We supply radio-controlled toys to a large retail chain, which reopens our prices every year. For next season it wants a round toy quadcopter with coloured lights round its edge, for children of 8 and up, flown mostly indoors.

1. Volume is 100,000 a year. We add our own 2.4 GHz handset and charging lead.
2. The craft alone should cost us no more than 8 euros. We expect to be asked for less each year, so bought parts must be common types with more than one source.
3. It must fit a carton insert 185 mm across and 55 mm high, and weigh no more than 55 g in flight.
4. It runs at a nominal 3.7 V, hovers on about 11 W, and flies for 4.5 minutes on a charge. It must still do flips at half charge.
5. It takes off, holds its height and lands by itself, up to 40 m from the handset.
6. It notices a wall or a hand on any side, and moves away.
7. Flying sideways into a wall must not mark the wall, or let the blades touch it.
8. The lights show several colours, and can be seen from every side.
9. The battery comes out for charging. Our lead fits a two-pole BT2.0 plug with 2.0 mm pitch.
10. EN 71-1 and EN 62115 apply. The battery may be reached only with a tool, and must stay shut in under a child's pull of 30 N.
11. It must survive a 20 N thumb on the power switch, 20 N on its top when it falls on its back, 5 N sideways at its lowest point in a bad landing, and a 15 N push from a screwdriver at the battery closure.
12. Customers change propellers without special tools. Our repair desk must be able to change a motor without soldering.

The designer's answer:

**What 4.5 minutes and a flip allow**

1. **Mass: aim for 48 g, not 55.** A 300 mAh cell used to 80 % gives 0.24 Ah. At 11 W and 3.7 V the craft draws 3 A, so it hovers for 0.24 / 3 = 0.08 h, or 4.8 minutes. Hover power rises with mass to the power 1.5, so 4.5 minutes allows only about 50 g. For a flip I want at least 1.5 times the weight in thrust at half charge.

2. **Diameter: 165 mm.** With the same rotors, a 185 mm disc has (185/165)² = 1.26 times the area. Foam and frame, about 14 g, would gain 3.6 g and take the craft past 50 g.

**A soft disc on a stiff frame**

3. **Foam above, plastic below.** A moulded shell of 0.75 mm polypropylene needs about 14,400 mm² of top and 8,900 mm² of duct wall: 23,300 × 0.75 × 0.0009 = 15.7 g. Expanded polypropylene foam of 45 g/L does the same with about 88 cm³, or 4 g. The shell would bring the craft to about 60 g. Foam alone can't grip a motor or hold a screw, so a PP carrier under it has the duct rings, motor cups, board tray, feet and light band.

4. **The foam meets the wall first.** It stands 0.5 mm outside the 164 mm band, and so leads while the craft is level or leans toward the wall. The blade tips are 17.9 mm inside the rim.

5. **Rotor pitch: 61 mm.** The cell hangs between four 47 mm ducts. The outer corner of its pocket is 23.9 mm from the nearest rotor axis, just outside the 23.5 mm bore. Behind the cell, the rim of the battery door reaches about 1 mm into it. At a pitch of 58 mm the pocket itself would hang about 1.7 mm into the airflow.

**Four rotors without gears**

6. **Brushed coreless motors, 7 × 16 mm.** Brushless motors last longer, but each needs a three-phase driver of six transistors. A brushed one needs a single transistor, and the price decides. The size is common.

| For each rotor | Needed | Available |
|---|---|---|
| Hovering, 26,000 rpm | 0.52 mN m | 0.6 rated |
| Full throttle, fresh cell, 35,000 rpm | 0.95 mN m | 1.1 peak |

   I estimate 78 g of lift at half charge, 78 / 48 = 1.6 times the weight. Four motors at 1.7 A take 6.8 A. The cell gives 25 × 0.3 = 7.5 A, and the controller limits the total to 7 A.

7. **Motor seat.** The motor's own bearings carry the propeller. Two pads 6.8 mm apart squeeze the 7 mm can; at peak torque they must resist 1.1 / 3.5 = 0.31 N. A clip reaches 0.6 mm over the can's shoulder against the thrust. A hole in the cup's floor lets a worn motor be pushed out.

8. **Propellers.** They are 43 mm across with two blades, about 2 mm clear of the duct. The hub grips the plain 1 mm shaft over only 2 mm, so that it can be pulled off.

**Seeing walls, and being seen**

9. **One receiver, four emitters.** Four distance modules would each need their own optics and chip. Instead, four infrared lamps pulse in turn on the diagonals, and one receiver under the dome's grille hears the echo. The lamps sit at z 43.8, 7.3 mm above the foam's top. A black silicone sleeve round each keeps its light out of the dome.

10. **Lights behind an unbroken band.** Sixteen flat LEDs in four colours stand every 22.5° on a bought strip round the foam. The carrier's tinted band covers them. A foam shoulder meets the band after about 0.4 mm, before the lamps do at about 0.5 mm.

**A battery that a child can't open**

11. **Bay and door.** The cell is a 6 × 20 × 31.5 mm pouch with a BT2.0 plug. The door hooks in with a tongue and closes with one captive M2 screw in a brass insert, since it is opened for every charge. If 30 N pulls at that screw, the bay levers about its middle screws and loads its tail screw with 30 × 44.2 / 30.1 = 44 N. So the bay has a screw at nose and tail besides the middle two.

12. **Power switch.** The button clicks when it is flush with the bay. If a harder push bends the board 0.4 mm, ribs on the button meet the tray and take the rest.

**Landing**

13. **Four hollow feet.** Two gussets tie each foot to the band, down to z 10. A 5 N knock at z 1 bends the foot there with 5 × 9 = 45 N mm, about 7 MPa, where PP yields at about 30. The gussets and the band, which pass the knock on, aren't worked out yet.

**Leads**

14. Motor leads run in channels along the arms, below the blades, under three hooks each. Every motor has a plug. The lights and the seven-wire sensor lead have slack, so that both can be plugged in while the top is held 40 mm up. The quarter-wave aerial (300 / 2.4 / 4 = 31 mm) lies in a notch at the front of the tray.

**Making**

- Disc: steam-chest moulded bead foam, with a 4 mm skin cored from below.
- Carrier and propellers: injection-moulded PP, for low mass and toughness.
- Dome, dome base, bay, door and button: injection-moulded ABS, walls about 0.9 mm. The dome's ports are notches filled by tongues of the base, which avoids slides in the mould.
- Emitter sleeves: pressed silicone.
- Flight board and sensor board: 0.8 mm FR4, four and two layers.
- Barometer and battery pads: die-cut foam. The barometer serves height holding.
- Bought: motors, cell, light strip, emitters, plugs, switch, aerial, ten self-tapping screws, and the door's screw, washer and insert.

**Assembly**

1. Press in the motors and lay their leads under the hooks.
2. Drop in the barometer pad, pass the battery lead through the tray, screw down the flight board and plug in the motors.
3. Sleeve and solder the emitters; screw the dome to its base with the sensor board between.
4. Stick the strip on the disc and push the dome's posts through the foam.
5. Hold this top above the carrier, plug in its two leads, and lower it.
6. Fit insert and button to the bay. Two screws through bay and tray into the posts clamp the whole stack; two more hold nose and tail.
7. Press on the propellers, plug in and lay in the cell, and close the door.

To change a motor, take off its propeller, then door, cell, bay and top, unplug it, spring the clip and push it out.

**Check against the brief**

| Target | Verdict |
|---|---|
| 100,000 a year | To be tested in the first mould runs |
| 8 euros | Not costed: parts, moulds and assembly must be priced before release. Brushed motors, one receiver and moulds without slides serve it |
| Common bought parts | To be tested with second sources |
| 185 × 55 mm | Met: 165 × 50 |
| 55 g | To be tested; estimate 48 without finger guards |
| 3.7 V, 11 W, 4.5 minutes | Voltage met; power and time to be tested, estimate 4.8 minutes of hovering, less with stunts and finger guards |
| Flips at half charge | To be tested; estimate 1.6 times the weight, less with finger guards |
| Height holding, landing, 40 m | To be tested |
| Walls and hands noticed | To be tested, above all straight ahead, behind and abeam, 45° off the nearest lamps. If a hand goes unseen there, the lamps must sit further out in their sleeves or have wider beams |
| Wall contact | Blades met, 17.9 mm inside; marking to be tested |
| Lights all round | Layout met: 16, in four colours; brightness through the tinted band to be tested |
| Charging plug | Met: BT2.0 |
| Toy standards, 30 N pull | Missed: fingers reach the blades. Tool needed for the battery: met; the rest to be tested |
| Thumb, fall, landing and screwdriver loads | To be tested |
| Propeller change | To be tested |
| Motor change without solder | Met |

**Blades within a finger's reach**

Fingers can reach the blades from above, and between the struts from below, and the controller is meant to stop a rotor only once it is blocked. That misses the toy standards, and the craft can't be released like this. The model has no finger guards yet. Each duct needs one below and a removable one above, and the standards' tests must confirm that this is enough. All eight may weigh only 50 - 48 = 2 g together, and less for the air they hold back, or hovering falls below 4.5 minutes.

Two rings under each duct would leave gaps of 5.8 mm. They are 175 mm long together, and at 0.8 mm thick and as tall as the 2.5 mm struts, four pairs weigh 4 × 175 × 0.8 × 2.5 × 0.0009 = 1.3 g. That leaves 0.7 g for the four guards above. Still to be worked out are how those hold in the foam under a finger's push and yet come off for a new propeller, and whether the cell and its bay must grow to carry all eight. Time and flips must be tested with them fitted.

Weak spots, of which the first is still open:

- A new propeller may hold its shaft harder than the cup holds the motor. Then the cup must be pinched, or the propeller levered off, which we can't ask of customers. Both pulls must be measured, and the hub's grip eased or the clip deepened until the propeller comes off first.
- The motor cups clear the floor by only 0.5 mm, so they touch on carpet.
- The strip's adhesive needs primer on the foam.

design.py (build123d, millimetres) builds the pieces and their assembly, and ends with product, the parts list, where each made piece names the folder of its shop programs. Its other words: bodies: what moves as one, the first standing still; joins: how the copies of a body hold; joints: a tree, each at 0 in the pose drawn; flexible: thin and springy; stops: copies that meet at the end of a range; followers: pushed along until they touch; cables: drawn only; order: each copy with the way it comes from, and how far; show: about six seconds of the product at work; yearly: how many are made in a year; spec: the ratings, loads, sizes and flows of such a product; turn: leaves its place by turning; drives: what moves each axis; balances: it walks, flies, swims or balances. Part 1 of 2:

FILE: design.py
"""Toy quadcopter: a foam disc with four ducted rotors, an infrared sensor dome and a lit rim.

The front is -y. Disc, carrier, dome, base, bay, door and light strip have their origin on the floor,
under the middle of the craft, so that they share one list of heights.
"""
import math
from functools import cache

from build123d import *


# Main sizes
DISC_D = 165
ROTOR_PITCH = 61  # side of the rotors' square
ROTOR_R = ROTOR_PITCH / math.sqrt(2)
ROTOR_ANGLES = (225, 315, 45, 135)  # front left, front right, rear right, rear left
BLADE_ANGLES = (132, 95, 135, 138)
DUCT_D = 47
DRAFT = 0.6  # degrees, injection mouldings
FOAM_DRAFT = 1.2
PP_WALL = 0.75
ABS_WALL = 0.9

# Heights over the floor
BAY_Z = 3  # inner face of the battery door
TRAY_Z = 10.3  # underside of the board tray
BOARD_Z = 14.8  # underside of the flight board
DECK_Z = 15.5  # underside of band, rings and struts
FOAM_Z = 19.5  # seam in the ducts
HUB_Z = 20.8
RIM_Z = 23.5  # seam between foam and band
SEAT_Z = 36.5  # top of the foam
FLOOR_Z = TRAY_Z + PP_WALL
DOME_Z = SEAT_Z + ABS_WALL

# Disc
SEAT_D = 34  # flat under the dome
EDGE_Z = 25.4  # where the crown would meet the rim
EDGE_ROUND, SEAM_ROUND = 2, 0.4  # above and below the rim
MOUTH_ROUND = 0.7
FOAM_WALL = 4  # cored out from below, for fine beads of 1.5
DUCT_FOOT, DUCT_TAPER = 3, 5  # a duct's wall at its free edge, and the draft of its back
SKIRT_R = 79.2  # carries the light strip
SHOULDER_R = 80.8  # centres the disc in the band, keeps the band off the lamps, and sets the strip's height
KEY_W, KEY_FOOT_W, KEY_H = 26, 23, 1.5  # step in the seam of the front left duct, which keys the disc to the carrier
SHAFT_D = 22  # way for the sensor lead
WIRE_SLOT_W, WIRE_SLOT_Z = 1.4, 22.8  # narrows upward, and pinches the light lead

# Carrier
BAND_D, BAND_LEAN, BAND_ROUND = 164, 0.7, 2
LIP_R = 78.5  # inner edge of the band's lip
TRAY_W, TRAY_L = 46, 57
STRUT_W, STRUT_H, STRUT_ANGLE = 1, 2.5, 60  # two to a duct, each side of the diagonal
TIE_W, TIE_RIB_H = 2, 3  # from ring to band
CHANNEL_W = 1.8  # wire channel of an arm
HOOK_L, HOOK_REACH, HOOK_Z = 2, 1.1, 17.45  # hooks that reach over the leads from alternate sides
HOOK_PLACES = (8.5, 14, 19.5)  # from the rotor's axis
CUP_D, CUP_Z, CUP_ROUND = 8.9, 0.5, 2
CUP_BORE = 7.1  # clear of the motor's can, so that the slotted cup can spring
CUP_GRIP_D, CUP_GRIP_W, CUP_SEAT_H = 6.8, 3, 2.5  # two pads press on the 7 mm can; drafted above the seat
CLIP_W, CLIP_R, CLIP_TIP_R = 2.4, 4.6, 2.9  # hooks over the can's shoulder
CUP_SLOT_W = 3  # under the clip: it frees the mould, and cools the can
CUP_LEDGE_D, CUP_HOLE_D = 5.4, 2.5  # four ledges under the can, and a hole to push it out
KEYHOLE = 5.6  # from the rotor's axis to the end of the wire way
LEAD_IN = 0.3
FOOT_X, FOOT_Y, FOOT_D = 54, 37.5, 4
BRACE_T, BRACE_DROP, BRACE_ANGLE = 0.85, 5.5, 30  # two gussets from each foot to the band
BOSS_X, BOSS_Y, BOSS_D = 5.6, 17, 2.9  # board screws
POST_X, POST_D, POST_BORE = 13.5, 3.6, 1.8  # posts of the dome base
POST_RIB_W, POST_RIB_Y = 1, 2.8  # a rib on the right post lets the dome stand only one way round
PEG_Y, PEG_D = 3.8, 1.5  # pegs that place the bay
VENT_D, VENT_X, VENT_Y = 7, 5.5, 9  # cooling holes in the tray
LIGHTENING_D, LIGHTENING_X, LIGHTENING_Y = 5, 19, 16  # one in each arm of the tray
STAY_W, STAY_L, STAY_X, STAY_Y = 1.1, 3.6, 6.6, 33.5  # under the rear rings: they back the bay against a screwdriver's push
BAY_BOSS_D, BAY_BOSS_WEB = 3.6, 3  # a boss on each end wall of the tray holds the bay's nose and tail
AERIAL_NOTCH_W, AERIAL_Z = 1.2, 18.3  # in the tray's front wall
SPRUE_HOLE_D = 3.4  # where the sprue is drilled out of the tray
WELL_H = 1.5  # wall round the barometer pad
PLAY = 0.2  # between mouldings

# Dome
FLANGE_D = 31.8
DOME_D, DOME_CENTRE_Z, DOME_RISE = 30.4, 36.8, 13.5
BEAD_D, BEAD_H = 31.2, 1.2
PORT_D, PORT_Z = 4.4, 43.8
HOOD_D, HOOD_FOOT_W = 6.4, 7.4
NOTCH_FOOT_W = 5.6
FACE_R, FACE_LEAN = 15.8, 13  # flat face of a port, at the dome's foot
TONGUE_BACK_R, TONGUE_Z, TONGUE_PLAY = 13.3, 42.4, 0.15
GRILLE_D, GRILLE_Z = 6.2, 49.8
GRILLE_HOLE_D, GRILLE_RING_D, GRILLE_HOLES = 1.1, 3.6, 6
MARK_W, MARK_L, MARK_STEM_W, MARK_STEM_END, MARK_RISE = 2.2, 2.6, 1, 14, 0.3  # keyhole mark at the front
DOME_SCREW_R, DOME_BOSS_D = 10.5, 3.4
DOME_SCREW_ANGLES = (270, 100)  # not opposite, so that board and dome fit only one way round
STANDOFF_BORE, STANDOFF_TOP = 3.6, 1.3
HOOP_D, HOOP_H = 22, 1.8  # rib that ties the standoffs to the posts
BITE_R, BITE_L, BITE_H = 12.5, 5, 1  # ribs that sink into the foam and take up its tolerance
BASE_HOLE_W, BASE_HOLE_L = 19, 14.6

# Propeller
PROP_D, BLADES = 43, 2
HUB_D, HUB_H, HUB_CAP = 7, 5.2, 2.5
HUB_DIMPLE_D, HUB_DIMPLE_H = 1.2, 0.7
HUB_BORE, HUB_GUIDE_D, HUB_GRIP_L = 0.97, 1.1, 2  # for a plain 1 mm shaft; a short grip, so that fingers pull it off
HUB_SEAT = 3.4  # the bore is blind, and bottoms on the shaft's end
HUB_BOSS_D, HUB_CORE_H = 2.6, 3
BLADE_EDGE, BLADE_NOSE, BLADE_TAIL = 0.3, 0.05, 0.15  # both edges run out to 0.3, over these shares of the chord
BLADE_WALL = 0.76  # least thickness between the bevels
CAMBER = 0.05
# radius, chord in plan, blade angle, height of the middle, thickness
BLADE = ((2.8, 3.6, 30, 1.5, 1.1), (5.5, 5.4, 30, 1.95, 0.95), (9, 7.4, 24, 2.05, 0.9), (13, 8.4, 18, 1.8, 0.85),
         (17, 8, 14, 1.45, 0.8), (19.8, 6.2, 12, 1.15, 0.8), (PROP_D / 2 - 0.1, 2.6, 11, 0.95, 0.8))

# Motor, coreless 7 x 16
MOTOR_D, MOTOR_L, MOTOR_SHAFT_D, MOTOR_SHAFT_L, MOTOR_NOSE_D, MOTOR_CAP = 7, 16, 1, 5, 2.5, 0.4
MOTOR_Z = HUB_Z + HUB_SEAT - MOTOR_SHAFT_L  # front face

# Cell 602030, bay, door and button
CELL_T, CELL_W, CELL_L, CELL_BOARD_L = 6, 20, 31.5, 4.5
CELL_Z = TRAY_Z - CELL_T
BAY_W, BAY_FRONT, BAY_REAR = CELL_W + 1.2, -16.3, 16.3
NOSE_W, NOSE_END, TAIL_END = 12.4, 27.2, 40.8  # narrow ends: the button's room in front, and the battery plug's behind
SILL_Y = -17.8  # where the floor under the button begins
ROOF_Y = 27.6  # from here on the bay has a roof of its own
EAR_L = 11
DOOR_T, DOOR_RIM_T = 1, 1.3
DOOR_TONGUE_L, DOOR_TONGUE_T = 1.4, 1.3
DOOR_RIM_Y, DOOR_RIM_Z = -14.5, 5.6  # the door is a shallow tub, so the cell stands out of the open bay
DOOR_TAPER_L = 11  # its rim slants from the pocket into the tail, so that a pull doesn't fold the door there
DOOR_VENT_W, DOOR_VENT_L, DOOR_VENT_PITCH = 2.2, 7.5, (3.8, 22.5)
TAIL_VENT_Y, TAIL_VENT_L = 28, 18
DOOR_SCREW_Y, DOOR_LUG_W, DOOR_LUG_T = 44.2, 5.4, 1.2
KEEPER_D, KEEPER_BORE, KEEPER_T = 4, 1.5, 0.3  # nylon washer on the screw's waist, which keeps it in the door
DOOR_SCREW_Z = DOOR_RIM_Z - KEEPER_T - DOOR_LUG_T
NOSE_LUG_BORE = BAY_BOSS_D + 2 * PLAY  # a cup on the nose takes the front boss, so that a driver reaches its screw
NOSE_LUG_D, NOSE_LUG_FLOOR = NOSE_LUG_BORE + 2 * ABS_WALL, DOOR_RIM_Z + ABS_WALL
BAY_SCREW_Y = NOSE_END + NOSE_LUG_D / 2
INSERT_D, INSERT_L = 3, 3  # heat-set insert M2, since the door is opened for every charge
PAD_W, PAD_L, PAD_T, PAD_ROUND = 16, 14, 2, 2
BUTTON_Y, BUTTON_D, BUTTON_FLANGE_D, BUTTON_STEM_D = -22.5, 4, 5.4, 2.2
BUTTON_GAP = 0.4  # free before the switch, and again between its click and the stop ribs
SWITCH_L, SWITCH_W, SWITCH_BODY_H, SWITCH_H, SWITCH_KEY_D, SWITCH_TRAVEL = 4.2, 3.2, 1.8, 2.5, 2, 0.2
BUTTON_STROKE = BUTTON_GAP + SWITCH_TRAVEL  # it clicks when it is flush with the bay

# Boards
BOARD_T = 0.8
BOARD_W, BOARD_L = 22.6, 51
BOARD_BITE_R = DUCT_D / 2 + PP_WALL + 0.6  # its corners stand clear of the ducts
BOARD_TOP = BOARD_Z + BOARD_T
BARO_AT, BARO_PAD_D, BARO_PAD_T = (-6, 0), 7, 4  # squeezed 30 % on the barometer's port
SENSOR_D, SENSOR_Z = 26, 39.6
SENSOR_TOP = SENSOR_Z + BOARD_T
SENSOR_WIRE_Y, SENSOR_WIRE_PITCH, SENSOR_WIRE_HOLE = 6.6, 1.27, 0.65
EMITTER_D, EMITTER_L, EMITTER_R = 3, 5.2, 7.4  # 3 mm lamp without a flange; R to its back
EMITTER_LEG_R, EMITTER_LEG_PITCH, EMITTER_LEG_D, EMITTER_LEG_HOLE = 5.8, 2.54, 0.5, 0.9
SLEEVE_D, SLEEVE_BORE, SLEEVE_L, SLEEVE_BACK = 4.2, 2.9, 6.9, 0.7  # shut behind the lamp, and out to the port's face

# Connectors: poles, pitch, length, width, height, offset of the body from the pins, hole, height with plug
SMALL = (2, 1.25, 4.25, 3.2, 4.2, 0.45, 0.5, 5.6)  # PicoBlade
WIDE = (7, 1.25, 10.5, 3.2, 4.2, 0.45, 0.5, 5.6)  # PicoBlade
POWER = (2, 2, 5.9, 3.6, 7, 0, 0, 12)  # BT2.0, both halves on leads
SOCKET_WALL, SOCKET_FLOOR, PLUG_GRIP = 0.45, 1, 0.04
MOTOR_SOCKET_R = 11.3
LIGHT_SOCKET_Y, SENSOR_SOCKET_Y = 11, 3.8
POWER_SOCKET_AT = (4, 35.5, 6.1)  # the back of the socket, as it is stowed in the bay's tail
AERIAL_Y, AERIAL_RUN = -16.5, 29
WIRE_D, BEND = 0.6, 2  # 28 AWG
POWER_WIRE_D, POWER_BEND, POWER_WIRE_HOLE = 1.4, 4.2, 0.9  # 24 AWG in silicone
POWER_LEAD_X, POWER_LEAD_Y = POWER_SOCKET_AT[0] - 2 * POWER_BEND, (20.2, 22.4)  # where the flying lead leaves the board
LEAD_WINDOW_AT, LEAD_WINDOW_PLAY = (-2, 25.3), 0.6  # its socket passes through the tray here
TOP_LIFT = 40  # disc and dome are held this high while their leads are plugged in
SENSOR_FOLDS, LIGHT_FOLDS = (-9, 6, -6), (23, 15.5)  # where the slack of those leads turns back

# Lights
LAMPS, LAMP_Z = 16, 19.8
LAMP_L, LAMP_W, LAMP_H = 3.5, 2.8, 0.8  # LED 2835, which shines through the band
STRIP_W, STRIP_T, STRIP_START, STRIP_ARC = 5, 0.25, 85, 350
COLOURS = {"Red": "#ff2a2a", "Blue": "#12c8ff", "Orange": "#ffa030", "Green": "#58f028"}  # anticlockwise from the front

# Screws: diameter, length, head diameter, head height
BOARD_SCREW = (1.4, 4, 2.7, 1.15)
BODY_SCREW = (1.7, 6, 3.2, 1.4)
DOOR_SCREW = (2, 5, 3.5, 1.4)  # M2, captive
DOOR_SCREW_WAIST, DOOR_SCREW_WAIST_L = 1.4, 2.8
PILOT = 0.8  # of the screw's diameter

ON_BASE = (Align.CENTER, Align.CENTER, Align.MIN)


def lean(height, angle=DRAFT):
    """What a wall of that height gains by its draft."""
    return height * math.tan(math.radians(angle))


def polar(radius, angle):
    return radius * math.cos(math.radians(angle)), radius * math.sin(math.radians(angle))


def both_ways(x, y):
    return [(sx * x, sy * y) for sx in (-1, 1) for sy in (-1, 1)]


def level(z):
    return Plane.XY.offset(z)


def outline(*points, plane=Plane.XZ):
    """A closed sketch of straight lines."""
    with BuildSketch(plane) as sketch:
        with BuildLine():
            Polyline(*points, close=True)
        make_face()
    return sketch.sketch


def turned(*points):
    """The solid that an outline of (radius, height) sweeps about Z."""
    with BuildPart() as part:
        revolve(outline(*points), Axis.Z)
    return part.part


def pin(diameter, start, end, angle=DRAFT):
    """A drafted pin that has this diameter at the height start and narrows toward end."""
    return turned((0, start), (diameter / 2, start), (diameter / 2 - lean(abs(end - start), angle), end), (0, end))


def block(width, length, start, end, at=(0, 0), angle=DRAFT):
    """A drafted block that has this size at the height start and narrows toward end."""
    with BuildPart() as part:
        with BuildSketch(level(start)):
            with Locations(at):
                Rectangle(width, length)
        extrude(amount=end - start, taper=angle)
    return part.part


ROTORS = [polar(ROTOR_R, a) for a in ROTOR_ANGLES]
POSTS = [(-POST_X, 0), (POST_X, 0)]
NOSE_SCREW, TAIL_SCREW = (0, -BAY_SCREW_Y), (0, BAY_SCREW_Y)
DOME_SCREWS = [polar(DOME_SCREW_R, a) for a in DOME_SCREW_ANGLES]


# ---------------------------------------------------------------- Disc

def crown(drop=0):
    """The arc of the disc's top, from the dome's seat to the rim."""
    with BuildLine() as line:
        TangentArc((SEAT_D / 2, SEAT_Z - drop), (DISC_D / 2, EDGE_Z - drop), tangent=(1, 0))
    return line.line


def disc_hollow():
    """The room under the skin, between the ducts and the skirt."""
    with BuildPart() as hollow:
        with BuildSketch(Plane.XZ):
            with BuildLine():
                Polyline((SEAT_D / 2, SEAT_Z - FOAM_WALL), (0, SEAT_Z - FOAM_WALL), (0, DECK_Z), (DISC_D / 2, DECK_Z),
                         (DISC_D / 2, EDGE_Z - FOAM_WALL))
                add(crown(FOAM_WALL))
            make_face()
        revolve(axis=Axis.Z)
        add(pin(2 * (SKIRT_R - FOAM_WALL), DECK_Z, SEAT_Z, FOAM_DRAFT), mode=Mode.INTERSECT)
        with Locations(*ROTORS):
            add(pin(DUCT_D + 2 * DUCT_FOOT, FOAM_Z, SEAT_Z, -DUCT_TAPER), mode=Mode.SUBTRACT)
        with PolarLocations(ROTOR_PITCH / 2, 4):
            add(block(FOAM_WALL, ROTOR_PITCH - DUCT_D, FOAM_Z, SEAT_Z, angle=-FOAM_DRAFT), mode=Mode.SUBTRACT)  # webs between the ducts
    return hollow.part


def disc_shaft():
    """The way up for the sensor lead, with a slot for each post."""
    with BuildPart() as shaft:
        with BuildSketch(level(SEAT_Z)):
            Circle(SHAFT_D / 2)
            SlotCenterToCenter(2 * POST_X, POST_D + 0.7)
            with Locations((POST_X, 0)):
                Rectangle(POST_RIB_W + 1, POST_RIB_Y + 0.5, align=(Align.CENTER, Align.MIN))
        extrude(amount=-FOAM_WALL, taper=-FOAM_DRAFT)
    return shaft.part


def duct_bore():
    return pin(DUCT_D, FOAM_Z, SEAT_Z + 1, -FOAM_DRAFT)


def duct_key(play=0):
    """The foam that reaches down into the front left ring, on the side toward the middle."""
    top, foot = KEY_W / 2 + play, KEY_FOOT_W / 2 + play
    with BuildPart() as key:
        extrude(outline((-top, FOAM_Z), (-foot, FOAM_Z - KEY_H), (foot, FOAM_Z - KEY_H), (top, FOAM_Z), plane=Plane.YZ), DUCT_D, dir=(1, 0, 0))
        add(pin(DUCT_D + 2 * (DUCT_FOOT + play), FOAM_Z, DECK_Z, FOAM_DRAFT), mode=Mode.INTERSECT)
        add(pin(DUCT_D - 2 * play, FOAM_Z, DECK_Z, 0), mode=Mode.SUBTRACT)
        if not play:
            add(block(2 * DUCT_D, CHANNEL_W, FOAM_Z, DECK_Z, angle=0), mode=Mode.SUBTRACT)  # way for the motor's leads
    return Location((*ROTORS[0], 0), (0, 0, ROTOR_ANGLES[0] - 180)) * key.part


@cache
def make_disc():
    skirt_z, shoulder_z = LAMP_Z - STRIP_W / 2 - 0.2, LAMP_Z + STRIP_W / 2
    with BuildPart() as disc:
        with BuildSketch(Plane.XZ) as section:
            with BuildLine():
                Polyline((SEAT_D / 2, SEAT_Z), (0, SEAT_Z), (0, skirt_z), (SKIRT_R - lean(LAMP_Z - skirt_z, FOAM_DRAFT), skirt_z),
                         (SKIRT_R + lean(STRIP_W / 2, FOAM_DRAFT), shoulder_z), (SHOULDER_R - 0.5, shoulder_z),
                         (SHOULDER_R, shoulder_z + 0.5), (SHOULDER_R, RIM_Z), (DISC_D / 2, RIM_Z), (DISC_D / 2, EDGE_Z))
                add(crown())
            make_face()
            lower, upper = section.vertices().group_by(Axis.X)[-1].sort_by(Axis.Y)
            fillet(upper, EDGE_ROUND)
            fillet(lower, SEAM_ROUND)
        revolve(axis=Axis.Z)
        add(disc_hollow(), mode=Mode.SUBTRACT)
        with Locations(*ROTORS):
            add(duct_bore(), mode=Mode.SUBTRACT)
        mouths = [e for e in disc.edges(Select.LAST) if e.bounding_box().min.Z > EDGE_Z]
        fillet(mouths, MOUTH_ROUND)
        add(disc_shaft(), mode=Mode.SUBTRACT)
        add(duct_key())
        add(block(WIRE_SLOT_W, DISC_D / 2, DECK_Z, WIRE_SLOT_Z, (0, DISC_D / 4), FOAM_DRAFT), mode=Mode.SUBTRACT)
    return disc.part


# ---------------------------------------------------------------- Carrier

def band_section():
    """The unbroken translucent band in front of the lights, with the lip that stiffens it."""
    top, foot = BAND_D / 2, BAND_D / 2 - BAND_LEAN
    with BuildSketch(Plane.XZ) as section:
        Polygon((LIP_R, DECK_Z), (foot, DECK_Z), (top, RIM_Z), (top - PP_WALL, RIM_Z),
                (foot - PP_WALL + 0.08, DECK_Z + PP_WALL), (LIP_R, DECK_Z + PP_WALL), align=None)
        corners = section.vertices().filter_by(lambda v: v.X > LIP_R + 1 and v.Y < LAMP_Z).sort_by(Axis.Y)
        fillet(corners[0], BAND_ROUND)
        fillet(corners[1], BAND_ROUND - PP_WALL)
    return section.sketch


def ring_body(start):
    """The outside of a duct ring, from the height start up to the foam."""
    return pin(DUCT_D + 2 * (PP_WALL + 0.03 + lean(DECK_Z - start)), start, FOAM_Z)


def tray_room():
    """The star-shaped room between the four ducts."""
    with BuildPart() as room:
        add(block(TRAY_W - 2 * PP_WALL, TRAY_L - 2 * PP_WALL, FOAM_Z, FLOOR_Z))
        with Locations(*ROTORS):
            add(ring_body(TRAY_Z), mode=Mode.SUBTRACT)
    return room.part


def rotor_mount():
    """Motor cup, wire arm, struts and ties of one duct, about its axis; +X points away from the craft's middle."""
    top, ring = DECK_Z + STRUT_H, DUCT_D / 2 + PP_WALL / 2
    arm_w = CHANNEL_W + 2 * PP_WALL + 0.1
    # The ties run on from the struts until they reach the band's lip.
    along, across = polar(ROTOR_R, STRUT_ANGLE)
    tie_end = math.sqrt((LIP_R + 0.8) ** 2 - across ** 2) - along
    rib_end = math.sqrt((SKIRT_R - FOAM_WALL - 0.3) ** 2 - across ** 2) - along
    with BuildPart() as mount:
        with BuildSketch(Plane.XZ) as section:
            Polygon((0, CUP_Z), (CUP_D / 2 - lean(DECK_Z - CUP_Z), CUP_Z), (CUP_D / 2, DECK_Z),
                    (CUP_D / 2 - lean(STRUT_H), top), (0, top), align=None)
            fillet(section.vertices().group_by(Axis.Y)[0].sort_by(Axis.X)[-1], CUP_ROUND)
        revolve(axis=Axis.Z)
        keyhole = KEYHOLE + PP_WALL + 0.05
        add(block(keyhole, arm_w, DECK_Z, CUP_Z, (-keyhole / 2, 0)))
        add(block(ring, arm_w, DECK_Z, top, (-ring / 2, 0)))
        bridge = CLIP_R + PP_WALL + 0.05  # spans the slot, and carries the clip
        add(block(bridge, CUP_SLOT_W + 2 * PP_WALL + 0.1, DECK_Z, DECK_Z - PP_WALL - 0.05, (bridge / 2, 0)))
        with PolarLocations(0, 2, -STRUT_ANGLE, 4 * STRUT_ANGLE):
            add(block(ring, STRUT_W, DECK_Z, top, (ring / 2, 0)))
            add(block(tie_end - ring, TIE_W, DECK_Z, DECK_Z + PP_WALL, ((ring + tie_end) / 2, 0)))
        for side in (-1, 1):
            rib = outline((ring, DECK_Z), (rib_end, DECK_Z), (rib_end, DECK_Z + PP_WALL), (ring, DECK_Z + TIE_RIB_H),
                          plane=Plane.XZ.rotated((0, 0, side * STRUT_ANGLE)))
            extrude(rib, PP_WALL / 2 + 0.03, both=True)
    return mount.part


def motor_seat():
    """What is hollow in a rotor mount: the motor's bore and ledge, the keyhole and the wire channel."""
    top, ledge, floor = DECK_Z + STRUT_H, MOTOR_Z - MOTOR_L, CUP_Z + PP_WALL
    length, mouth = DUCT_D / 2 + 2, CUP_BORE / 2 + lean(top - LEAD_IN - ledge, 0.55)
    with BuildPart() as seat:
        add(block(length, CHANNEL_W, FOAM_Z + 0.1, DECK_Z + PP_WALL, (-length / 2, 0)))
        add(hook_windows())
        add(block(KEYHOLE, CHANNEL_W, FOAM_Z + 0.1, floor, (-KEYHOLE / 2, 0)))
        with BuildSketch(Plane.XZ) as section:
            Polygon((0, CUP_Z), (CUP_HOLE_D / 2, CUP_Z), (CUP_HOLE_D / 2, floor), (CUP_BORE / 2 - 0.12, floor), (CUP_BORE / 2, ledge),
                    (mouth, top - LEAD_IN), (mouth + LEAD_IN, top), (0, top), align=None)
            fillet(section.vertices().group_by(Axis.Y)[1].sort_by(Axis.X)[-1], CUP_ROUND - PP_WALL)
        revolve(axis=Axis.Z)
        with PolarLocations((CUP_LEDGE_D + CUP_D) / 2, 4, 45):
            add(block(CUP_D, PP_WALL + 0.15, floor, ledge, angle=2), mode=Mode.SUBTRACT)
        add(cup_slot(CUP_Z))
        add(cup_slot(top))
    return seat.part


def cup_slot(end):
    """The slot in a cup's outboard side, from the deck to the height end."""
    return block(CLIP_R - CLIP_TIP_R, CUP_SLOT_W, DECK_Z, end, ((CLIP_R + CLIP_TIP_R) / 2, 0), -DRAFT)


def hook_places(width):
    """The middles of strips of that width, which begin at the tips of the hooks."""
    return [(-x, (-1) ** k * (CHANNEL_W / 2 - HOOK_REACH + width / 2)) for k, x in enumerate(HOOK_PLACES)]


def hook_windows():
    """The channel's floor is open under each hook, for the mould."""
    return [block(HOOK_L, HOOK_REACH, DECK_Z, HOOK_Z, at, 0) for at in hook_places(HOOK_REACH)]


def motor_grips():
    """Two opposite pads that press on the can, the clip that holds it against the thrust, and the hooks over its leads."""
    ledge, floor, top = MOTOR_Z - MOTOR_L, CUP_Z + PP_WALL, DECK_Z + STRUT_H
    grip, hook, back = CUP_GRIP_D / 2, MOTOR_Z + 0.1, CLIP_R + PP_WALL + 0.05
    mouth = grip + lean(top - LEAD_IN - ledge - CUP_SEAT_H, 0.55)
    with BuildPart() as grips:
        add(turned((grip - 0.05, floor), (grip + 0.2, floor), (mouth + 2 * LEAD_IN, top), (mouth + LEAD_IN + 0.1, top), (mouth, top - LEAD_IN - 0.1),
                   (grip, ledge + CUP_SEAT_H), (grip, ledge)))
        add(block(CUP_GRIP_W + 2 * lean(top - floor), 2 * CUP_D, floor, top), mode=Mode.INTERSECT)
        extrude(outline((CLIP_R, DECK_Z), (back, DECK_Z), (back - 0.05, hook + PP_WALL + 0.1), (CUP_BORE / 2, hook + PP_WALL + 0.1),
                        (CLIP_TIP_R, hook + 0.15), (CLIP_TIP_R, hook), (CLIP_R, hook)), CLIP_W / 2, both=True)
        for at in hook_places(HOOK_REACH + PP_WALL):
            add(block(HOOK_L, HOOK_REACH + PP_WALL, HOOK_Z, HOOK_Z + PP_WALL, at, 0))
    return grips.part


def foot_braces(x, y):
    """Two gussets that splay from a foot to the band, so that a knock from any side doesn't twist the ring."""
    along, across = polar(math.hypot(x, y), BRACE_ANGLE)
    skirt, end = (math.sqrt(radius ** 2 - across ** 2) - along for radius in (SKIRT_R - FOAM_WALL - 0.3, LIP_R + 1.5))
    with BuildPart() as brace:
        add(block(2 * end, BRACE_T, DECK_Z, DECK_Z - BRACE_DROP))
        add(block(2 * end, BRACE_T, DECK_Z, DECK_Z + TIE_RIB_H))
        extrude(outline((0, DECK_Z - BRACE_DROP), (FOOT_D / 2 + 1, DECK_Z - BRACE_DROP), (end, DECK_Z), (end, DECK_Z + PP_WALL),
                        (skirt, DECK_Z + PP_WALL), (FOOT_D / 2 + 1, DECK_Z + TIE_RIB_H), (0, DECK_Z + TIE_RIB_H)),
                BRACE_T, both=True, mode=Mode.INTERSECT)
    with BuildPart() as braces:
        with Locations((x, y)):
            with PolarLocations(0, 2, math.degrees(math.atan2(y, x)) - BRACE_ANGLE, 4 * BRACE_ANGLE):
                add(brace.part)
    return braces.part


def foot_body(inset=0):
    """A round-ended foot; with an inset, its hollow."""
    tip = FOOT_D / 2 - inset
    with BuildPart() as foot:
        with BuildSketch(Plane.XZ) as section:
            top = tip + lean(DECK_Z)
            Polygon((0, inset), (tip, inset), (top, DECK_Z), (top + lean(FOAM_Z - DECK_Z) * (1 if inset else -1), FOAM_Z),
                    (0, FOAM_Z), align=None)
            fillet(section.vertices().group_by(Axis.Y)[0].sort_by(Axis.X)[-1], tip - 0.4)
        revolve(axis=Axis.Z)
    return foot.part


def bay_boss(end):
    """A boss behind the tray, down to the height end, with the web that ties it to the tray's end wall."""
    web = BAY_SCREW_Y - TRAY_L / 2 + PP_WALL / 2
    with BuildPart() as boss:
        add(block(BAY_BOSS_WEB, web, DECK_Z, TRAY_Z, (0, BAY_SCREW_Y - web / 2)))
        with Locations((0, BAY_SCREW_Y)):
            add(pin(BAY_BOSS_D, DECK_Z, end))
            add(pin(PILOT * BODY_SCREW[0], end, DECK_Z), mode=Mode.SUBTRACT)
    return boss.part


def tray_holes():
    """Everything that passes through the tray's floor."""
    with BuildSketch(level(TRAY_Z)) as holes:
        with Locations(*POSTS):
            Circle(BODY_SCREW[0] / 2 + PLAY)
        with Locations(*both_ways(POST_X, PEG_Y)):
            Circle(PEG_D / 2 + 0.15)
        with Locations(*both_ways(VENT_X, VENT_Y)):
            Circle(VENT_D / 2)
        with Locations((-LIGHTENING_X, 0), (LIGHTENING_X, 0), (0, -LIGHTENING_Y), (0, LIGHTENING_Y)):
            Circle(LIGHTENING_D / 2)
        with Locations((0, BUTTON_Y)):
            Circle(BUTTON_STEM_D / 2 + PLAY)
        # A keyhole: the battery socket passes through the window, and its leads are pushed into the slot, which grips them.
        with Locations(LEAD_WINDOW_AT):
            RectangleRounded(POWER[2] + LEAD_WINDOW_PLAY, POWER[3] + LEAD_WINDOW_PLAY, 0.3)
        with Locations((POWER_LEAD_X, (POWER_LEAD_Y[0] + LEAD_WINDOW_AT[1]) / 2)):
            SlotCenterToCenter(LEAD_WINDOW_AT[1] - POWER_LEAD_Y[0], POWER_WIRE_D, rotation=90)
    return holes.sketch


@cache
def make_carrier():
    with BuildPart() as carrier:
        # Board tray and duct rings
        add(block(TRAY_W, TRAY_L, DECK_Z, TRAY_Z))
        add(block(TRAY_W, TRAY_L, DECK_Z, FOAM_Z))
        with Locations(*ROTORS):
            add(ring_body(DECK_Z))
        for side in (-1, 1):
            add(block(STAY_W, STAY_L, DECK_Z, TRAY_Z, (side * STAY_X, STAY_Y)))
        add(bay_boss(TRAY_Z))
        add(bay_boss(NOSE_LUG_FLOOR), rotation=(0, 0, 180))
        add(tray_room(), mode=Mode.SUBTRACT)
        with Locations(*ROTORS):
            add(turned((0, TRAY_Z), (DUCT_D / 2 + lean(DECK_Z - TRAY_Z), TRAY_Z), (DUCT_D / 2, DECK_Z),
                       (DUCT_D / 2 + lean(FOAM_Z - DECK_Z), FOAM_Z), (0, FOAM_Z)), mode=Mode.SUBTRACT)
        add(duct_key(PLAY), mode=Mode.SUBTRACT)
        add(block(AERIAL_NOTCH_W, 4 * PP_WALL, AERIAL_Z - WIRE_D / 2, FOAM_Z, (0, -TRAY_L / 2), -10), mode=Mode.SUBTRACT)
        # Rotor mounts, band and feet
        with PolarLocations(ROTOR_R, 4, 45):
            add(rotor_mount())
            add(motor_seat(), mode=Mode.SUBTRACT)
            add(motor_grips())
        revolve(band_section(), Axis.Z)
        for x, y in both_ways(FOOT_X, FOOT_Y):
            add(foot_braces(x, y))
        with Locations(*both_ways(FOOT_X, FOOT_Y)):
            add(foot_body())
            add(foot_body(PP_WALL), mode=Mode.SUBTRACT)
        # Bosses for the board, seats for the posts and the barometer's well
        with Locations(*both_ways(BOSS_X, BOSS_Y)):
            add(pin(BOSS_D, FLOOR_Z, BOARD_Z))
            add(pin(PILOT * BOARD_SCREW[0], BOARD_Z, FLOOR_Z, 0), mode=Mode.SUBTRACT)
        with Locations(*POSTS):
            seat = POST_D / 2 + 0.15
            add(turned((seat, FLOOR_Z), (seat + PP_WALL + 0.1, FLOOR_Z), (seat + PP_WALL + 0.1, FLOOR_Z + WELL_H),
                       (seat + LEAD_IN, FLOOR_Z + WELL_H), (seat, FLOOR_Z + WELL_H - LEAD_IN)))
        add(block(POST_RIB_W + 2 * PLAY, POST_RIB_Y + 1, FLOOR_Z, FLOOR_Z + WELL_H, (POST_X, (POST_RIB_Y + 1) / 2), -5), mode=Mode.SUBTRACT)
        with BuildSketch(level(FLOOR_Z)):
            with Locations(BARO_AT):
                Circle(BARO_PAD_D / 2 + PP_WALL)
                Circle(BARO_PAD_D / 2, mode=Mode.SUBTRACT)
        extrude(amount=WELL_H)
        extrude(tray_holes(), PP_WALL, mode=Mode.SUBTRACT)
        add(pin(SPRUE_HOLE_D, TRAY_Z, FLOOR_Z, 0), mode=Mode.SUBTRACT)
    return carrier.part


# ---------------------------------------------------------------- Propellers

def camber_line(row, y):
    """Height of a blade's middle surface, y ahead of its centre line."""
    _, chord, angle, height, _ = row
    return height + lean(y, angle) + CAMBER * chord * (1 - (2 * y / chord) ** 2)


def blade_section(row):
    radius, chord, _, _, thick = row
    with BuildSketch(Plane.YZ.offset(radius)) as section:
        with BuildLine():
            stations = ((-chord / 2, BLADE_EDGE), (chord * (BLADE_TAIL - 0.5), BLADE_WALL), (0, thick),
                        (chord * (0.5 - BLADE_NOSE), BLADE_WALL), (chord / 2, BLADE_EDGE))
            upper, lower = ([(y, camber_line(row, y) + side * t / 2) for y, t in stations] for side in (1, -1))
            ThreePointArc(*upper[1:4])
            Polyline(upper[3], upper[4], lower[4], lower[3])
            ThreePointArc(*lower[3:0:-1])
            Polyline(lower[1], lower[0], upper[0], upper[1])
        make_face()
    return section.sketch


def blade():
    with BuildPart() as part:
        loft([blade_section(row) for row in BLADE])
    return part.part


@cache
def make_anticlockwise_propeller():
    """Origin: the middle of the hub's underside."""
    with BuildPart() as propeller:
        with BuildSketch(Plane.XZ):
            with Locations((0, HUB_H - HUB_CAP)):
                Ellipse(HUB_D / 2, HUB_CAP)
            Rectangle(HUB_D, HUB_H - HUB_CAP, align=(Align.CENTER, Align.MIN))
            split(bisect_by=Plane.YZ)
        revolve(axis=Axis.Z)
        with PolarLocations(0, BLADES):
            add(blade())
        add(turned((HUB_BOSS_D / 2, 0), (HUB_D / 2 - PP_WALL - 0.05, 0), (HUB_D / 2 - PP_WALL - 0.15, HUB_CORE_H - 0.4),
                   (HUB_D / 2 - PP_WALL - 0.5, HUB_CORE_H), (HUB_BOSS_D / 2 + 0.05, HUB_CORE_H)), mode=Mode.SUBTRACT)
        guide = HUB_SEAT - HUB_GRIP_L
        add(turned((0, 0), (HUB_GUIDE_D / 2 + LEAD_IN, 0), (HUB_GUIDE_D / 2, LEAD_IN), (HUB_GUIDE_D / 2, guide - LEAD_IN),
                   (HUB_BORE / 2, guide), (HUB_BORE / 2, HUB_SEAT), (0, HUB_SEAT)), mode=Mode.SUBTRACT)
        add(pin(HUB_DIMPLE_D, HUB_H, HUB_H - HUB_DIMPLE_H, 5), mode=Mode.SUBTRACT)
    return propeller.part


@cache
def make_clockwise_propeller():
    with BuildPart() as propeller:
        add(make_anticlockwise_propeller())
        mirror(about=Plane.XZ, mode=Mode.REPLACE)
    return propeller.part


# ---------------------------------------------------------------- Dome and its base

def dome_body(inset=0):
    """The dome's plain outside; with an inset, its inside."""
    with BuildPart() as body:
        with BuildSketch(Plane.XZ):
            with Locations((0, DOME_CENTRE_Z)):
                Ellipse(DOME_D / 2 - inset, DOME_RISE - inset)
            with Locations((0, DOME_Z)):
                Rectangle(DOME_D, 2 * DOME_RISE, align=(Align.MIN, Align.MIN), mode=Mode.INTERSECT)
        revolve(axis=Axis.Z)
    return body.part


def arch(diameter, foot, start, shift=0):
    """A round-topped prism along +X, from start out to the leaning face of a port."""
    with BuildPart() as part:
        with BuildSketch(Plane.YZ.offset(start)):
            with BuildLine():
                Polyline((diameter / 2, PORT_Z), (foot / 2, DOME_Z), (-foot / 2, DOME_Z), (-diameter / 2, PORT_Z))
                ThreePointArc((-diameter / 2, PORT_Z), (0, PORT_Z + diameter / 2), (diameter / 2, PORT_Z))
            make_face()
        extrude(amount=DOME_D, dir=(1, 0, 0))
        split(bisect_by=Plane((FACE_R + shift, 0, DOME_Z), z_dir=(1, 0, lean(1, FACE_LEAN))), keep=Keep.BOTTOM)
    return part.part


def front_mark():
    with BuildPart() as mark:
        with BuildSketch(level(DOME_Z)):
            with Locations((0, -DOME_SCREW_R)):
                Ellipse(MARK_W / 2, MARK_L / 2)
                Rectangle(MARK_STEM_W, MARK_STEM_END - DOME_SCREW_R, align=(Align.CENTER, Align.MAX))
        extrude(amount=2 * DOME_RISE)
        add(dome_body(-MARK_RISE), mode=Mode.INTERSECT)
    return mark.part


def dome_room():
    """The inside of the dome, less its two screw bosses, their ribs and the pad under the grille."""
    with BuildPart() as room:
        add(dome_body(ABS_WALL + 0.05))
        with Locations(*DOME_SCREWS):
            add(pin(DOME_BOSS_D, SENSOR_TOP, GRILLE_Z, -DRAFT), mode=Mode.SUBTRACT)
        with Locations(*[Rot(0, 0, a) for a in DOME_SCREW_ANGLES]):
            add(block(4, ABS_WALL, SENSOR_TOP + 0.6, GRILLE_Z, (DOME_SCREW_R + 3, 0), -DRAFT), mode=Mode.SUBTRACT)
        add(pin(GRILLE_D + ABS_WALL, GRILLE_Z - ABS_WALL, GRILLE_Z + 1, -45), mode=Mode.SUBTRACT)
    return room.part


def grille_holes():
    with BuildSketch(level(GRILLE_Z - ABS_WALL)) as holes:
        Circle(GRILLE_HOLE_D / 2)
        with PolarLocations(GRILLE_RING_D / 2, GRILLE_HOLES):
            Circle(GRILLE_HOLE_D / 2)
    return holes.sketch


@cache
def make_dome():
    with BuildPart() as dome:
        add(dome_body())
        add(turned((0, DOME_Z), (BEAD_D / 2, DOME_Z), (BEAD_D / 2, DOME_Z + BEAD_H - 0.3),
                   (BEAD_D / 2 - 0.6, DOME_Z + BEAD_H + 0.1), (0, DOME_Z + BEAD_H + 0.1)))
        add(front_mark())
        with PolarLocations(0, 4, 45):
            add(arch(HOOD_D, HOOD_FOOT_W, EMITTER_R))
        add(dome_room(), mode=Mode.SUBTRACT)
        with PolarLocations(0, 4, 45):
            add(arch(PORT_D, NOTCH_FOOT_W, EMITTER_R, 1), mode=Mode.SUBTRACT)
        with Locations(*DOME_SCREWS):
            add(pin(PILOT * BODY_SCREW[0], SENSOR_TOP, SENSOR_Z - STANDOFF_TOP + BODY_SCREW[1] + 0.6, 0), mode=Mode.SUBTRACT)
        add(pin(GRILLE_D, GRILLE_Z, GRILLE_Z + 1, -20), mode=Mode.SUBTRACT)
        extrude(grille_holes(), ABS_WALL, mode=Mode.SUBTRACT)
    return dome.part


def tongue():
    """Fills a notch of the dome up to the port, and cradles the emitter's sleeve."""
    with BuildPart() as part:
        add(arch(PORT_D - 2 * TONGUE_PLAY, NOTCH_FOOT_W - 2 * TONGUE_PLAY, TONGUE_BACK_R))
        split(bisect_by=level(TONGUE_Z), keep=Keep.BOTTOM)
        split(bisect_by=Plane((TONGUE_BACK_R + 0.05, 0, DOME_Z), z_dir=(1, 0, -lean(1))))
        with Locations((FACE_R, 0, PORT_Z)):
            Cylinder(PORT_D / 2, DOME_D, rotation=(0, 90, 0), mode=Mode.SUBTRACT)
    return part.part


def base_opening():
    with BuildSketch(level(SEAT_Z)) as opening:
        RectangleRounded(BASE_HOLE_W, BASE_HOLE_L, 3)
    return opening.sketch


@cache
def make_dome_base():
    post_floor = TRAY_Z + BODY_SCREW[1]
    with BuildPart() as base:
        with BuildSketch(level(SEAT_Z)):
            Circle(FLANGE_D / 2)
            with PolarLocations(FACE_R, 4, 45):
                Rectangle(2 * lean(ABS_WALL, FACE_LEAN), HOOD_FOOT_W)
                Rectangle(2, HOOD_FOOT_W, align=(Align.MAX, Align.CENTER))
        extrude(amount=ABS_WALL)
        extrude(base_opening(), ABS_WALL, mode=Mode.SUBTRACT)
        with PolarLocations(0, 4, 45):
            add(tongue())
            add(block(ABS_WALL + 0.05, BITE_L, SEAT_Z, SEAT_Z - BITE_H, (BITE_R, 0)))
        with BuildSketch(level(DOME_Z)):
            Circle(HOOP_D / 2 + ABS_WALL + 0.05)
            Circle(HOOP_D / 2, mode=Mode.SUBTRACT)
        extrude(amount=HOOP_H)
        # Standoffs for the sensor board, hollow for the screw heads
        with Locations(*DOME_SCREWS):
            add(pin(STANDOFF_BORE + 2 * ABS_WALL, DOME_Z, SENSOR_Z))
            add(pin(STANDOFF_BORE, SEAT_Z, SENSOR_Z - STANDOFF_TOP), mode=Mode.SUBTRACT)
            add(pin(BODY_SCREW[0] + PLAY, SEAT_Z, SENSOR_Z, 0), mode=Mode.SUBTRACT)
        # Hollow posts down to the tray, one with a rib
        add(block(POST_RIB_W, POST_RIB_Y, FLOOR_Z + PLAY, SEAT_Z, (POST_X, POST_RIB_Y / 2), -DRAFT))
        with Locations(*POSTS):
            add(turned((0, FLOOR_Z), (POST_D / 2 - LEAD_IN, FLOOR_Z), (POST_D / 2, FLOOR_Z + LEAD_IN),
                       (POST_D / 2 + lean(SEAT_Z - FLOOR_Z), SEAT_Z), (0, SEAT_Z)))
            add(pin(POST_BORE, post_floor, DOME_Z, -DRAFT), mode=Mode.SUBTRACT)
            add(pin(PILOT * BODY_SCREW[0], FLOOR_Z, post_floor, 0), mode=Mode.SUBTRACT)
    return base.part


# ---------------------------------------------------------------- Battery bay, door and button

def bay_plan(z, grow):
    """The bay's inside, grown all round: the cell's pocket with a narrow room at each end."""
    with BuildSketch(level(z)) as plan:
        with Locations((0, (BAY_FRONT + BAY_REAR) / 2)):
            RectangleRounded(BAY_W + 2 * grow, BAY_REAR - BAY_FRONT + 2 * grow, 0.8 + grow)
        RectangleRounded(NOSE_W + 2 * grow, 2 * (NOSE_END + grow), 0.8 + grow)
        with Locations((0, TAIL_END / 2)):
            SlotOverall(TAIL_END + 2 * grow, NOSE_W + 2 * grow, rotation=90)
    return plan.sketch


def bay_body(grow, z):
    with BuildPart() as body:
        extrude(bay_plan(TRAY_Z, grow), z - TRAY_Z, taper=DRAFT)
    return body.part


def behind(y):
    """The plane across the craft at y; its top side is the rear."""
    return Plane((0, y, 0), z_dir=(0, 1, 0))


def bay_room():
    """The inside of the bay in front of its roof, which is open to the tray."""
    with BuildPart() as room:
        add(bay_body(0, BAY_Z))
        split(bisect_by=behind(ROOF_Y), keep=Keep.BOTTOM)
    return room.part


def tail_room():
    """The inside of the bay under its roof."""
    with BuildPart() as room:
        extrude(bay_plan(BAY_Z, -lean(TRAY_Z - BAY_Z) / 2), TRAY_Z - ABS_WALL - BAY_Z, taper=DRAFT)
        split(bisect_by=behind(ROOF_Y))
    return room.part


def door_taper(grow, z):
    """The door's inside between pocket and tail, grown all round, from its rim down to the height z."""
    wide, narrow = (width / 2 - lean(TRAY_Z - DOOR_RIM_Z) for width in (BAY_W, NOSE_W))
    rear = BAY_REAR + DOOR_TAPER_L
    with BuildPart() as taper:
        with BuildSketch(level(DOOR_RIM_Z)):
            Polygon((0, 0), (wide, 0), (wide, BAY_REAR), (narrow, rear), (0, rear), align=None)
            mirror(about=Plane.YZ)
            if grow:
                offset(amount=grow, kind=Kind.INTERSECTION)
        extrude(amount=z - DOOR_RIM_Z, taper=DRAFT)
    return taper.part


def door_lug(z):
    """The outline round the door's screw, which runs into the tail's end wall."""
    with BuildSketch(level(z)) as lug:
        with Locations((0, DOOR_SCREW_Y)):
            Circle(DOOR_LUG_W / 2)
            Rectangle(DOOR_LUG_W, DOOR_SCREW_Y - TAIL_END + 0.5, align=(Align.CENTER, Align.MAX))
    return lug.sketch


@cache
def make_battery_bay():
    under = BAY_Z - ABS_WALL
    with BuildPart() as bay:
        add(bay_body(ABS_WALL, under))
        # The walls stand clear of the door, and of its rim.
        extrude(outline((SILL_Y, under), (SILL_Y, BAY_Z + PLAY), (DOOR_RIM_Y - PLAY, BAY_Z + PLAY), (DOOR_RIM_Y - PLAY + 0.5, DOOR_RIM_Z + PLAY),
                        (DOOR_SCREW_Y, DOOR_RIM_Z + PLAY), (DOOR_SCREW_Y, under), plane=Plane.YZ), BAY_W, both=True, mode=Mode.SUBTRACT)
        with BuildSketch(level(TRAY_Z)):
            RectangleRounded(2 * POST_X + 4.6, EAR_L, 1.5)
        extrude(amount=-ABS_WALL)
        extrude(door_lug(TRAY_Z), DOOR_RIM_Z - TRAY_Z, taper=DRAFT)
        with BuildSketch(level(TRAY_Z)):
            with Locations(NOSE_SCREW):
                Circle(NOSE_LUG_D / 2)
                Rectangle(NOSE_LUG_D, NOSE_LUG_D, align=(Align.CENTER, Align.MIN))
        extrude(amount=DOOR_RIM_Z - TRAY_Z, taper=DRAFT)
        add(bay_room(), mode=Mode.SUBTRACT)
        add(tail_room(), mode=Mode.SUBTRACT)
        with Locations((0, DOOR_SCREW_Y)):
            add(pin(INSERT_D, TRAY_Z, TRAY_Z - INSERT_L - 0.5, 0), mode=Mode.SUBTRACT)
            add(pin(DOOR_SCREW[0] + 2 * PLAY, TRAY_Z, DOOR_RIM_Z, 0), mode=Mode.SUBTRACT)
        with Locations(*both_ways(POST_X, PEG_Y)):
            add(turned((0, TRAY_Z), (PEG_D / 2, TRAY_Z), (PEG_D / 2, FLOOR_Z), (PEG_D / 2 - LEAD_IN, FLOOR_Z + LEAD_IN), (0, FLOOR_Z + LEAD_IN)))
        with Locations(*POSTS):
            add(pin(BODY_SCREW[0] + PLAY, TRAY_Z - ABS_WALL, TRAY_Z, 0), mode=Mode.SUBTRACT)
        with Locations(NOSE_SCREW):
            add(pin(NOSE_LUG_BORE, TRAY_Z, NOSE_LUG_FLOOR), mode=Mode.SUBTRACT)
        with Locations(NOSE_SCREW, TAIL_SCREW):
            add(pin(BODY_SCREW[0] + 2 * PLAY, DOOR_RIM_Z, TRAY_Z, 0), mode=Mode.SUBTRACT)
        with Locations((0, BUTTON_Y)):
            add(pin(BUTTON_D + 2 * PLAY, under, BAY_Z, 0), mode=Mode.SUBTRACT)
    return bay.part


@cache
def make_battery_door():
    """A tongue holds it in front, and a captive screw behind: the cell can't be reached without a screwdriver."""
    under = BAY_Z - DOOR_T
    with BuildPart() as door:
        add(bay_body(DOOR_RIM_T, under))
        extrude(outline((SILL_Y + PLAY, under), (SILL_Y + PLAY, BAY_Z), (DOOR_RIM_Y, BAY_Z), (DOOR_RIM_Y + 0.5, DOOR_RIM_Z),
                        (DOOR_SCREW_Y, DOOR_RIM_Z), (DOOR_SCREW_Y, under), plane=Plane.YZ), BAY_W, both=True, mode=Mode.INTERSECT)
        add(door_taper(DOOR_RIM_T, under))
        extrude(door_lug(DOOR_SCREW_Z), DOOR_LUG_T)
        add(bay_body(0, BAY_Z), mode=Mode.SUBTRACT)
        add(door_taper(0, BAY_Z), mode=Mode.SUBTRACT)
        with BuildSketch(level(BAY_Z)):
            with GridLocations(*DOOR_VENT_PITCH, 5, 2):
                SlotOverall(DOOR_VENT_L, DOOR_VENT_W, rotation=90)
            with Locations((0, TAIL_VENT_Y)):
                with GridLocations(DOOR_VENT_PITCH[0], 0, 2, 1):
                    SlotOverall(TAIL_VENT_L, DOOR_VENT_W, rotation=90)
        extrude(amount=-DOOR_T, mode=Mode.SUBTRACT)
        with Locations((0, DOOR_SCREW_Y)):
            add(pin(DOOR_SCREW[0] + PLAY, DOOR_RIM_Z, DOOR_SCREW_Z, 0), mode=Mode.SUBTRACT)
        # The tongue lies on the floor of the button's room.
        with Locations((0, SILL_Y - DOOR_TONGUE_L, BAY_Z)):
            Box(NOSE_W - 3 * PLAY, BAY_FRONT - SILL_Y + DOOR_TONGUE_L, DOOR_TONGUE_T, align=(Align.CENTER, Align.MIN, Align.MIN))
    return door.part


@cache
def make_power_button():
    """Origin: the underside of its flange."""
    face, tip = -ABS_WALL - BUTTON_STROKE, BOARD_Z - SWITCH_H - BUTTON_GAP - BAY_Z
    stem = BUTTON_STEM_D / 2
    with BuildPart() as button:
        revolve(outline((0, face), (BUTTON_D / 2 - LEAD_IN, face), (BUTTON_D / 2, face + LEAD_IN), (BUTTON_D / 2, 0),
                        (BUTTON_FLANGE_D / 2, 0), (BUTTON_FLANGE_D / 2, ABS_WALL), (stem + lean(tip), ABS_WALL),
                        (stem, tip - LEAD_IN), (stem - LEAD_IN, tip), (0, tip)), Axis.Z)
        # Under a hard push the board gives until these crossed ribs meet the tray, which spares the switch.
        with PolarLocations(0, 2, 0, 180):
            add(block(BUTTON_D + 0.4, ABS_WALL + 0.2, ABS_WALL, TRAY_Z - BAY_Z - BUTTON_STROKE - BUTTON_GAP))
    return button.part


def make_battery_pad():
    with BuildPart() as pad:
        with BuildSketch():
            RectangleRounded(PAD_W, PAD_L, PAD_ROUND)
        extrude(amount=PAD_T)
    return pad.part


def make_barometer_pad():
    with BuildPart() as pad:
        Cylinder(BARO_PAD_D / 2, BARO_PAD_T, align=ON_BASE)
    return pad.part


# ---------------------------------------------------------------- Boards

def pin_row(kind):
    poles, pitch = kind[:2]
    return [((k - (poles - 1) / 2) * pitch, 0) for k in range(poles)]

MOTOR_SOCKETS = [Location((*polar(MOTOR_SOCKET_R, a), BOARD_TOP), (0, 0, a + 90)) for a in ROTOR_ANGLES]
LIGHT_SOCKET = Location((0, LIGHT_SOCKET_Y, BOARD_TOP))
SENSOR_SOCKET = Location((0, SENSOR_SOCKET_Y, BOARD_TOP))
POWER_SOCKET = Plane(POWER_SOCKET_AT, x_dir=(0, 0, 1), z_dir=(0, -1, 0)).location
POWER_LEADS = [(POWER_LEAD_X, y) for y in POWER_LEAD_Y]  # minus, plus
SOCKETS = [*[(place, SMALL) for place in MOTOR_SOCKETS], (LIGHT_SOCKET, SMALL), (SENSOR_SOCKET, WIDE)]
SWITCH = Location((0, BUTTON_Y, BOARD_Z), (0, 180, 0))
EMITTERS = [Location((0, 0, PORT_Z), (0, 0, a)) * Location((EMITTER_R, 0, 0)) for a in ROTOR_ANGLES]
SENSOR_WIRES = [(x, SENSOR_WIRE_Y) for x, _ in pin_row((WIDE[0], SENSOR_WIRE_PITCH))]


def spot(place, x=0, y=0, z=0):
    """A point of a placed piece, in the craft's coordinates."""
    return tuple((place * Location((x, y, z))).position)


def flight_board_outline():
    with BuildSketch() as plan:
        Rectangle(BOARD_W, BOARD_L)
        with Locations(*ROTORS):
            Circle(BOARD_BITE_R, mode=Mode.SUBTRACT)
    return plan.sketch


def make_flight_board():
    with BuildPart() as board:
        with BuildSketch():
            add(flight_board_outline())
            with Locations(*both_ways(BOSS_X, BOSS_Y)):
                Circle((BOARD_SCREW[0] + PLAY) / 2, mode=Mode.SUBTRACT)
            for place, kind in SOCKETS:
                with Locations(*[spot(place, x)[:2] for x, _ in pin_row(kind)]):
                    Circle(kind[6] / 2, mode=Mode.SUBTRACT)
            with Locations(*POWER_LEADS):
                Circle(POWER_WIRE_HOLE / 2, mode=Mode.SUBTRACT)
            with Locations((0, AERIAL_Y)):
                Circle(WIRE_D / 2, mode=Mode.SUBTRACT)
        extrude(amount=BOARD_T)
    return board.part


def make_sensor_board():
    with BuildPart() as board:
        with BuildSketch():
            Circle(SENSOR_D / 2)
            with Locations(*DOME_SCREWS):
                Circle((BODY_SCREW[0] + PLAY) / 2, mode=Mode.SUBTRACT)
            with PolarLocations(EMITTER_LEG_R, 4, 45):
                with GridLocations(0, EMITTER_LEG_PITCH, 1, 2):
                    Circle(EMITTER_LEG_HOLE / 2, mode=Mode.SUBTRACT)
            with Locations(*SENSOR_WIRES):
                Circle(SENSOR_WIRE_HOLE / 2, mode=Mode.SUBTRACT)
        extrude(amount=BOARD_T)
    return board.part


def make_emitter_sleeve():
    """An opaque cup that lets an emitter's light out only through its port. Origin: the middle of its floor; the mouth is +Z."""
    with BuildPart() as sleeve:
        revolve(outline((0, -SLEEVE_BACK), (SLEEVE_D / 2 - LEAD_IN, -SLEEVE_BACK), (SLEEVE_D / 2, LEAD_IN - SLEEVE_BACK), (SLEEVE_D / 2, SLEEVE_L),
                        (SLEEVE_BORE / 2 + 0.1, SLEEVE_L), (SLEEVE_BORE / 2, SLEEVE_L - LEAD_IN), (SLEEVE_BORE / 2, 0), (0, 0)), Axis.Z)
        # The legs pass through the floor, which closes round them.
        with GridLocations(0, EMITTER_LEG_PITCH, 1, 2):
            add(pin(EMITTER_LEG_D, 0, -SLEEVE_BACK, 0), mode=Mode.SUBTRACT)
    return sleeve.part


# ---------------------------------------------------------------- Bought parts

def make_motor_can():
    with BuildPart() as can:
        with Locations((0, 0, -MOTOR_L)):
            Cylinder(MOTOR_D / 2, MOTOR_L, align=ON_BASE)
        fillet(can.edges().group_by(Axis.Z)[-1], 0.4)
        Cylinder(MOTOR_NOSE_D / 2, 0.5, align=ON_BASE)  # front bearing
        with Locations((0, 0, -MOTOR_L)):
            Cylinder(MOTOR_D / 2 - 0.5, MOTOR_CAP, align=ON_BASE, mode=Mode.SUBTRACT)  # the brush cap lies inside the rim
        with PolarLocations(MOTOR_D * 0.3, 3, 90):
            Hole(0.35, 0.6)
        with Locations((0, 0, 0.5)):
            Hole(MOTOR_SHAFT_D / 2 + 0.03, MOTOR_L - 1.5)
    return can.part


def make_motor_shaft():
    with BuildPart() as shaft:
        with Locations((0, 0, 3 - MOTOR_L)):
            Cylinder(MOTOR_SHAFT_D / 2, MOTOR_SHAFT_L + MOTOR_L - 3, align=ON_BASE)
        chamfer(shaft.edges().group_by(Axis.Z)[-1], 0.1)
    return shaft.part


def make_cell():
    """The pouch; its protection board is at +Y."""
    with BuildPart() as cell:
        with Locations((0, -CELL_BOARD_L / 2, 0)):
            Box(CELL_W, CELL_L - CELL_BOARD_L, CELL_T, align=ON_BASE)
        fillet(cell.edges().filter_by(Axis.Y), 0.3 * CELL_T)
        fillet(cell.faces().sort_by(Axis.Y)[0].edges(), 0.12 * CELL_T)
    return cell.part


def make_cell_protection():
    with BuildPart() as board:
        with Locations((0, (CELL_L - CELL_BOARD_L) / 2, 0)):
            Box(CELL_W - 1.5, CELL_BOARD_L, 0.6 * CELL_T, align=ON_BASE)
        fillet(board.faces().sort_by(Axis.Y)[-1].edges(), 0.3)
    return board.part


def plug_section(kind, grip=0):
    """What goes into a socket, with the rib that keys it."""
    _, pitch, length, width, _, offset, _, _ = kind
    with BuildSketch(level(SOCKET_FLOOR)) as section:
        with Locations((0, offset)):
            Rectangle(length - 2 * SOCKET_WALL + grip, width - 2 * SOCKET_WALL + grip)
            Rectangle(pitch, width / 2 - 0.2, align=(Align.CENTER, Align.MIN))
    return section.sketch


def socket(kind):
    """An upright socket; one that has no holes in a board hangs on leads. Origin: the middle of its back."""
    _, _, length, width, height, offset, hole, _ = kind
    with BuildPart() as part:
        with Locations((0, offset)):
            Box(length, width, height, align=ON_BASE)
        extrude(plug_section(kind), height, mode=Mode.SUBTRACT)
        if hole:
            with Locations(*[(x, y, -BOARD_T - 0.8) for x, y in pin_row(kind)]):
                Cylinder(hole / 2 - 0.05, BOARD_T + 0.8, align=ON_BASE)
    return part.part


def plug(kind):
    """The plug as it sits in its socket, with the same origin."""
    _, _, length, width, height, offset, _, mated = kind
    with BuildPart() as part:
        extrude(plug_section(kind, PLUG_GRIP), mated - SOCKET_FLOOR)
        with Locations((0, offset, mated - 0.6)):
            Box(length, width - 2 * SOCKET_WALL + PLUG_GRIP, 0.6, align=ON_BASE)  # lips for a fingernail
    return part.part


def make_small_socket():
    return socket(SMALL)


def make_small_plug():
    return plug(SMALL)


def make_sensor_socket():
    return socket(WIDE)


def make_sensor_plug():
    return plug(WIDE)


def make_battery_socket():
    return socket(POWER)


def make_battery_plug():
    _, _, length, width, height, _, _, mated = POWER
    with BuildPart() as part:
        extrude(plug_section(POWER, PLUG_GRIP), height - SOCKET_FLOOR)
        with Locations((0, 0, height)):
            Box(length, width, mated - height, align=ON_BASE)  # grip for finger and thumb
    return part.part


def make_switch_body():
    with BuildPart() as body:
        Box(SWITCH_L, SWITCH_W, SWITCH_BODY_H, align=ON_BASE)
        with GridLocations(SWITCH_L, SWITCH_W - 1, 2, 2):
            Box(0.5, 0.5, 0.6, align=ON_BASE)  # terminals
        with Locations((0, 0, SWITCH_BODY_H)):
            Hole(SWITCH_KEY_D / 2 + 0.05, 0.8 + SWITCH_TRAVEL)
    return body.part


def make_switch_key():
    with BuildPart() as key:
        with Locations((0, 0, SWITCH_BODY_H - 0.8)):
            Cylinder(SWITCH_KEY_D / 2, SWITCH_H - SWITCH_BODY_H + 0.8, align=ON_BASE)
    return key.part
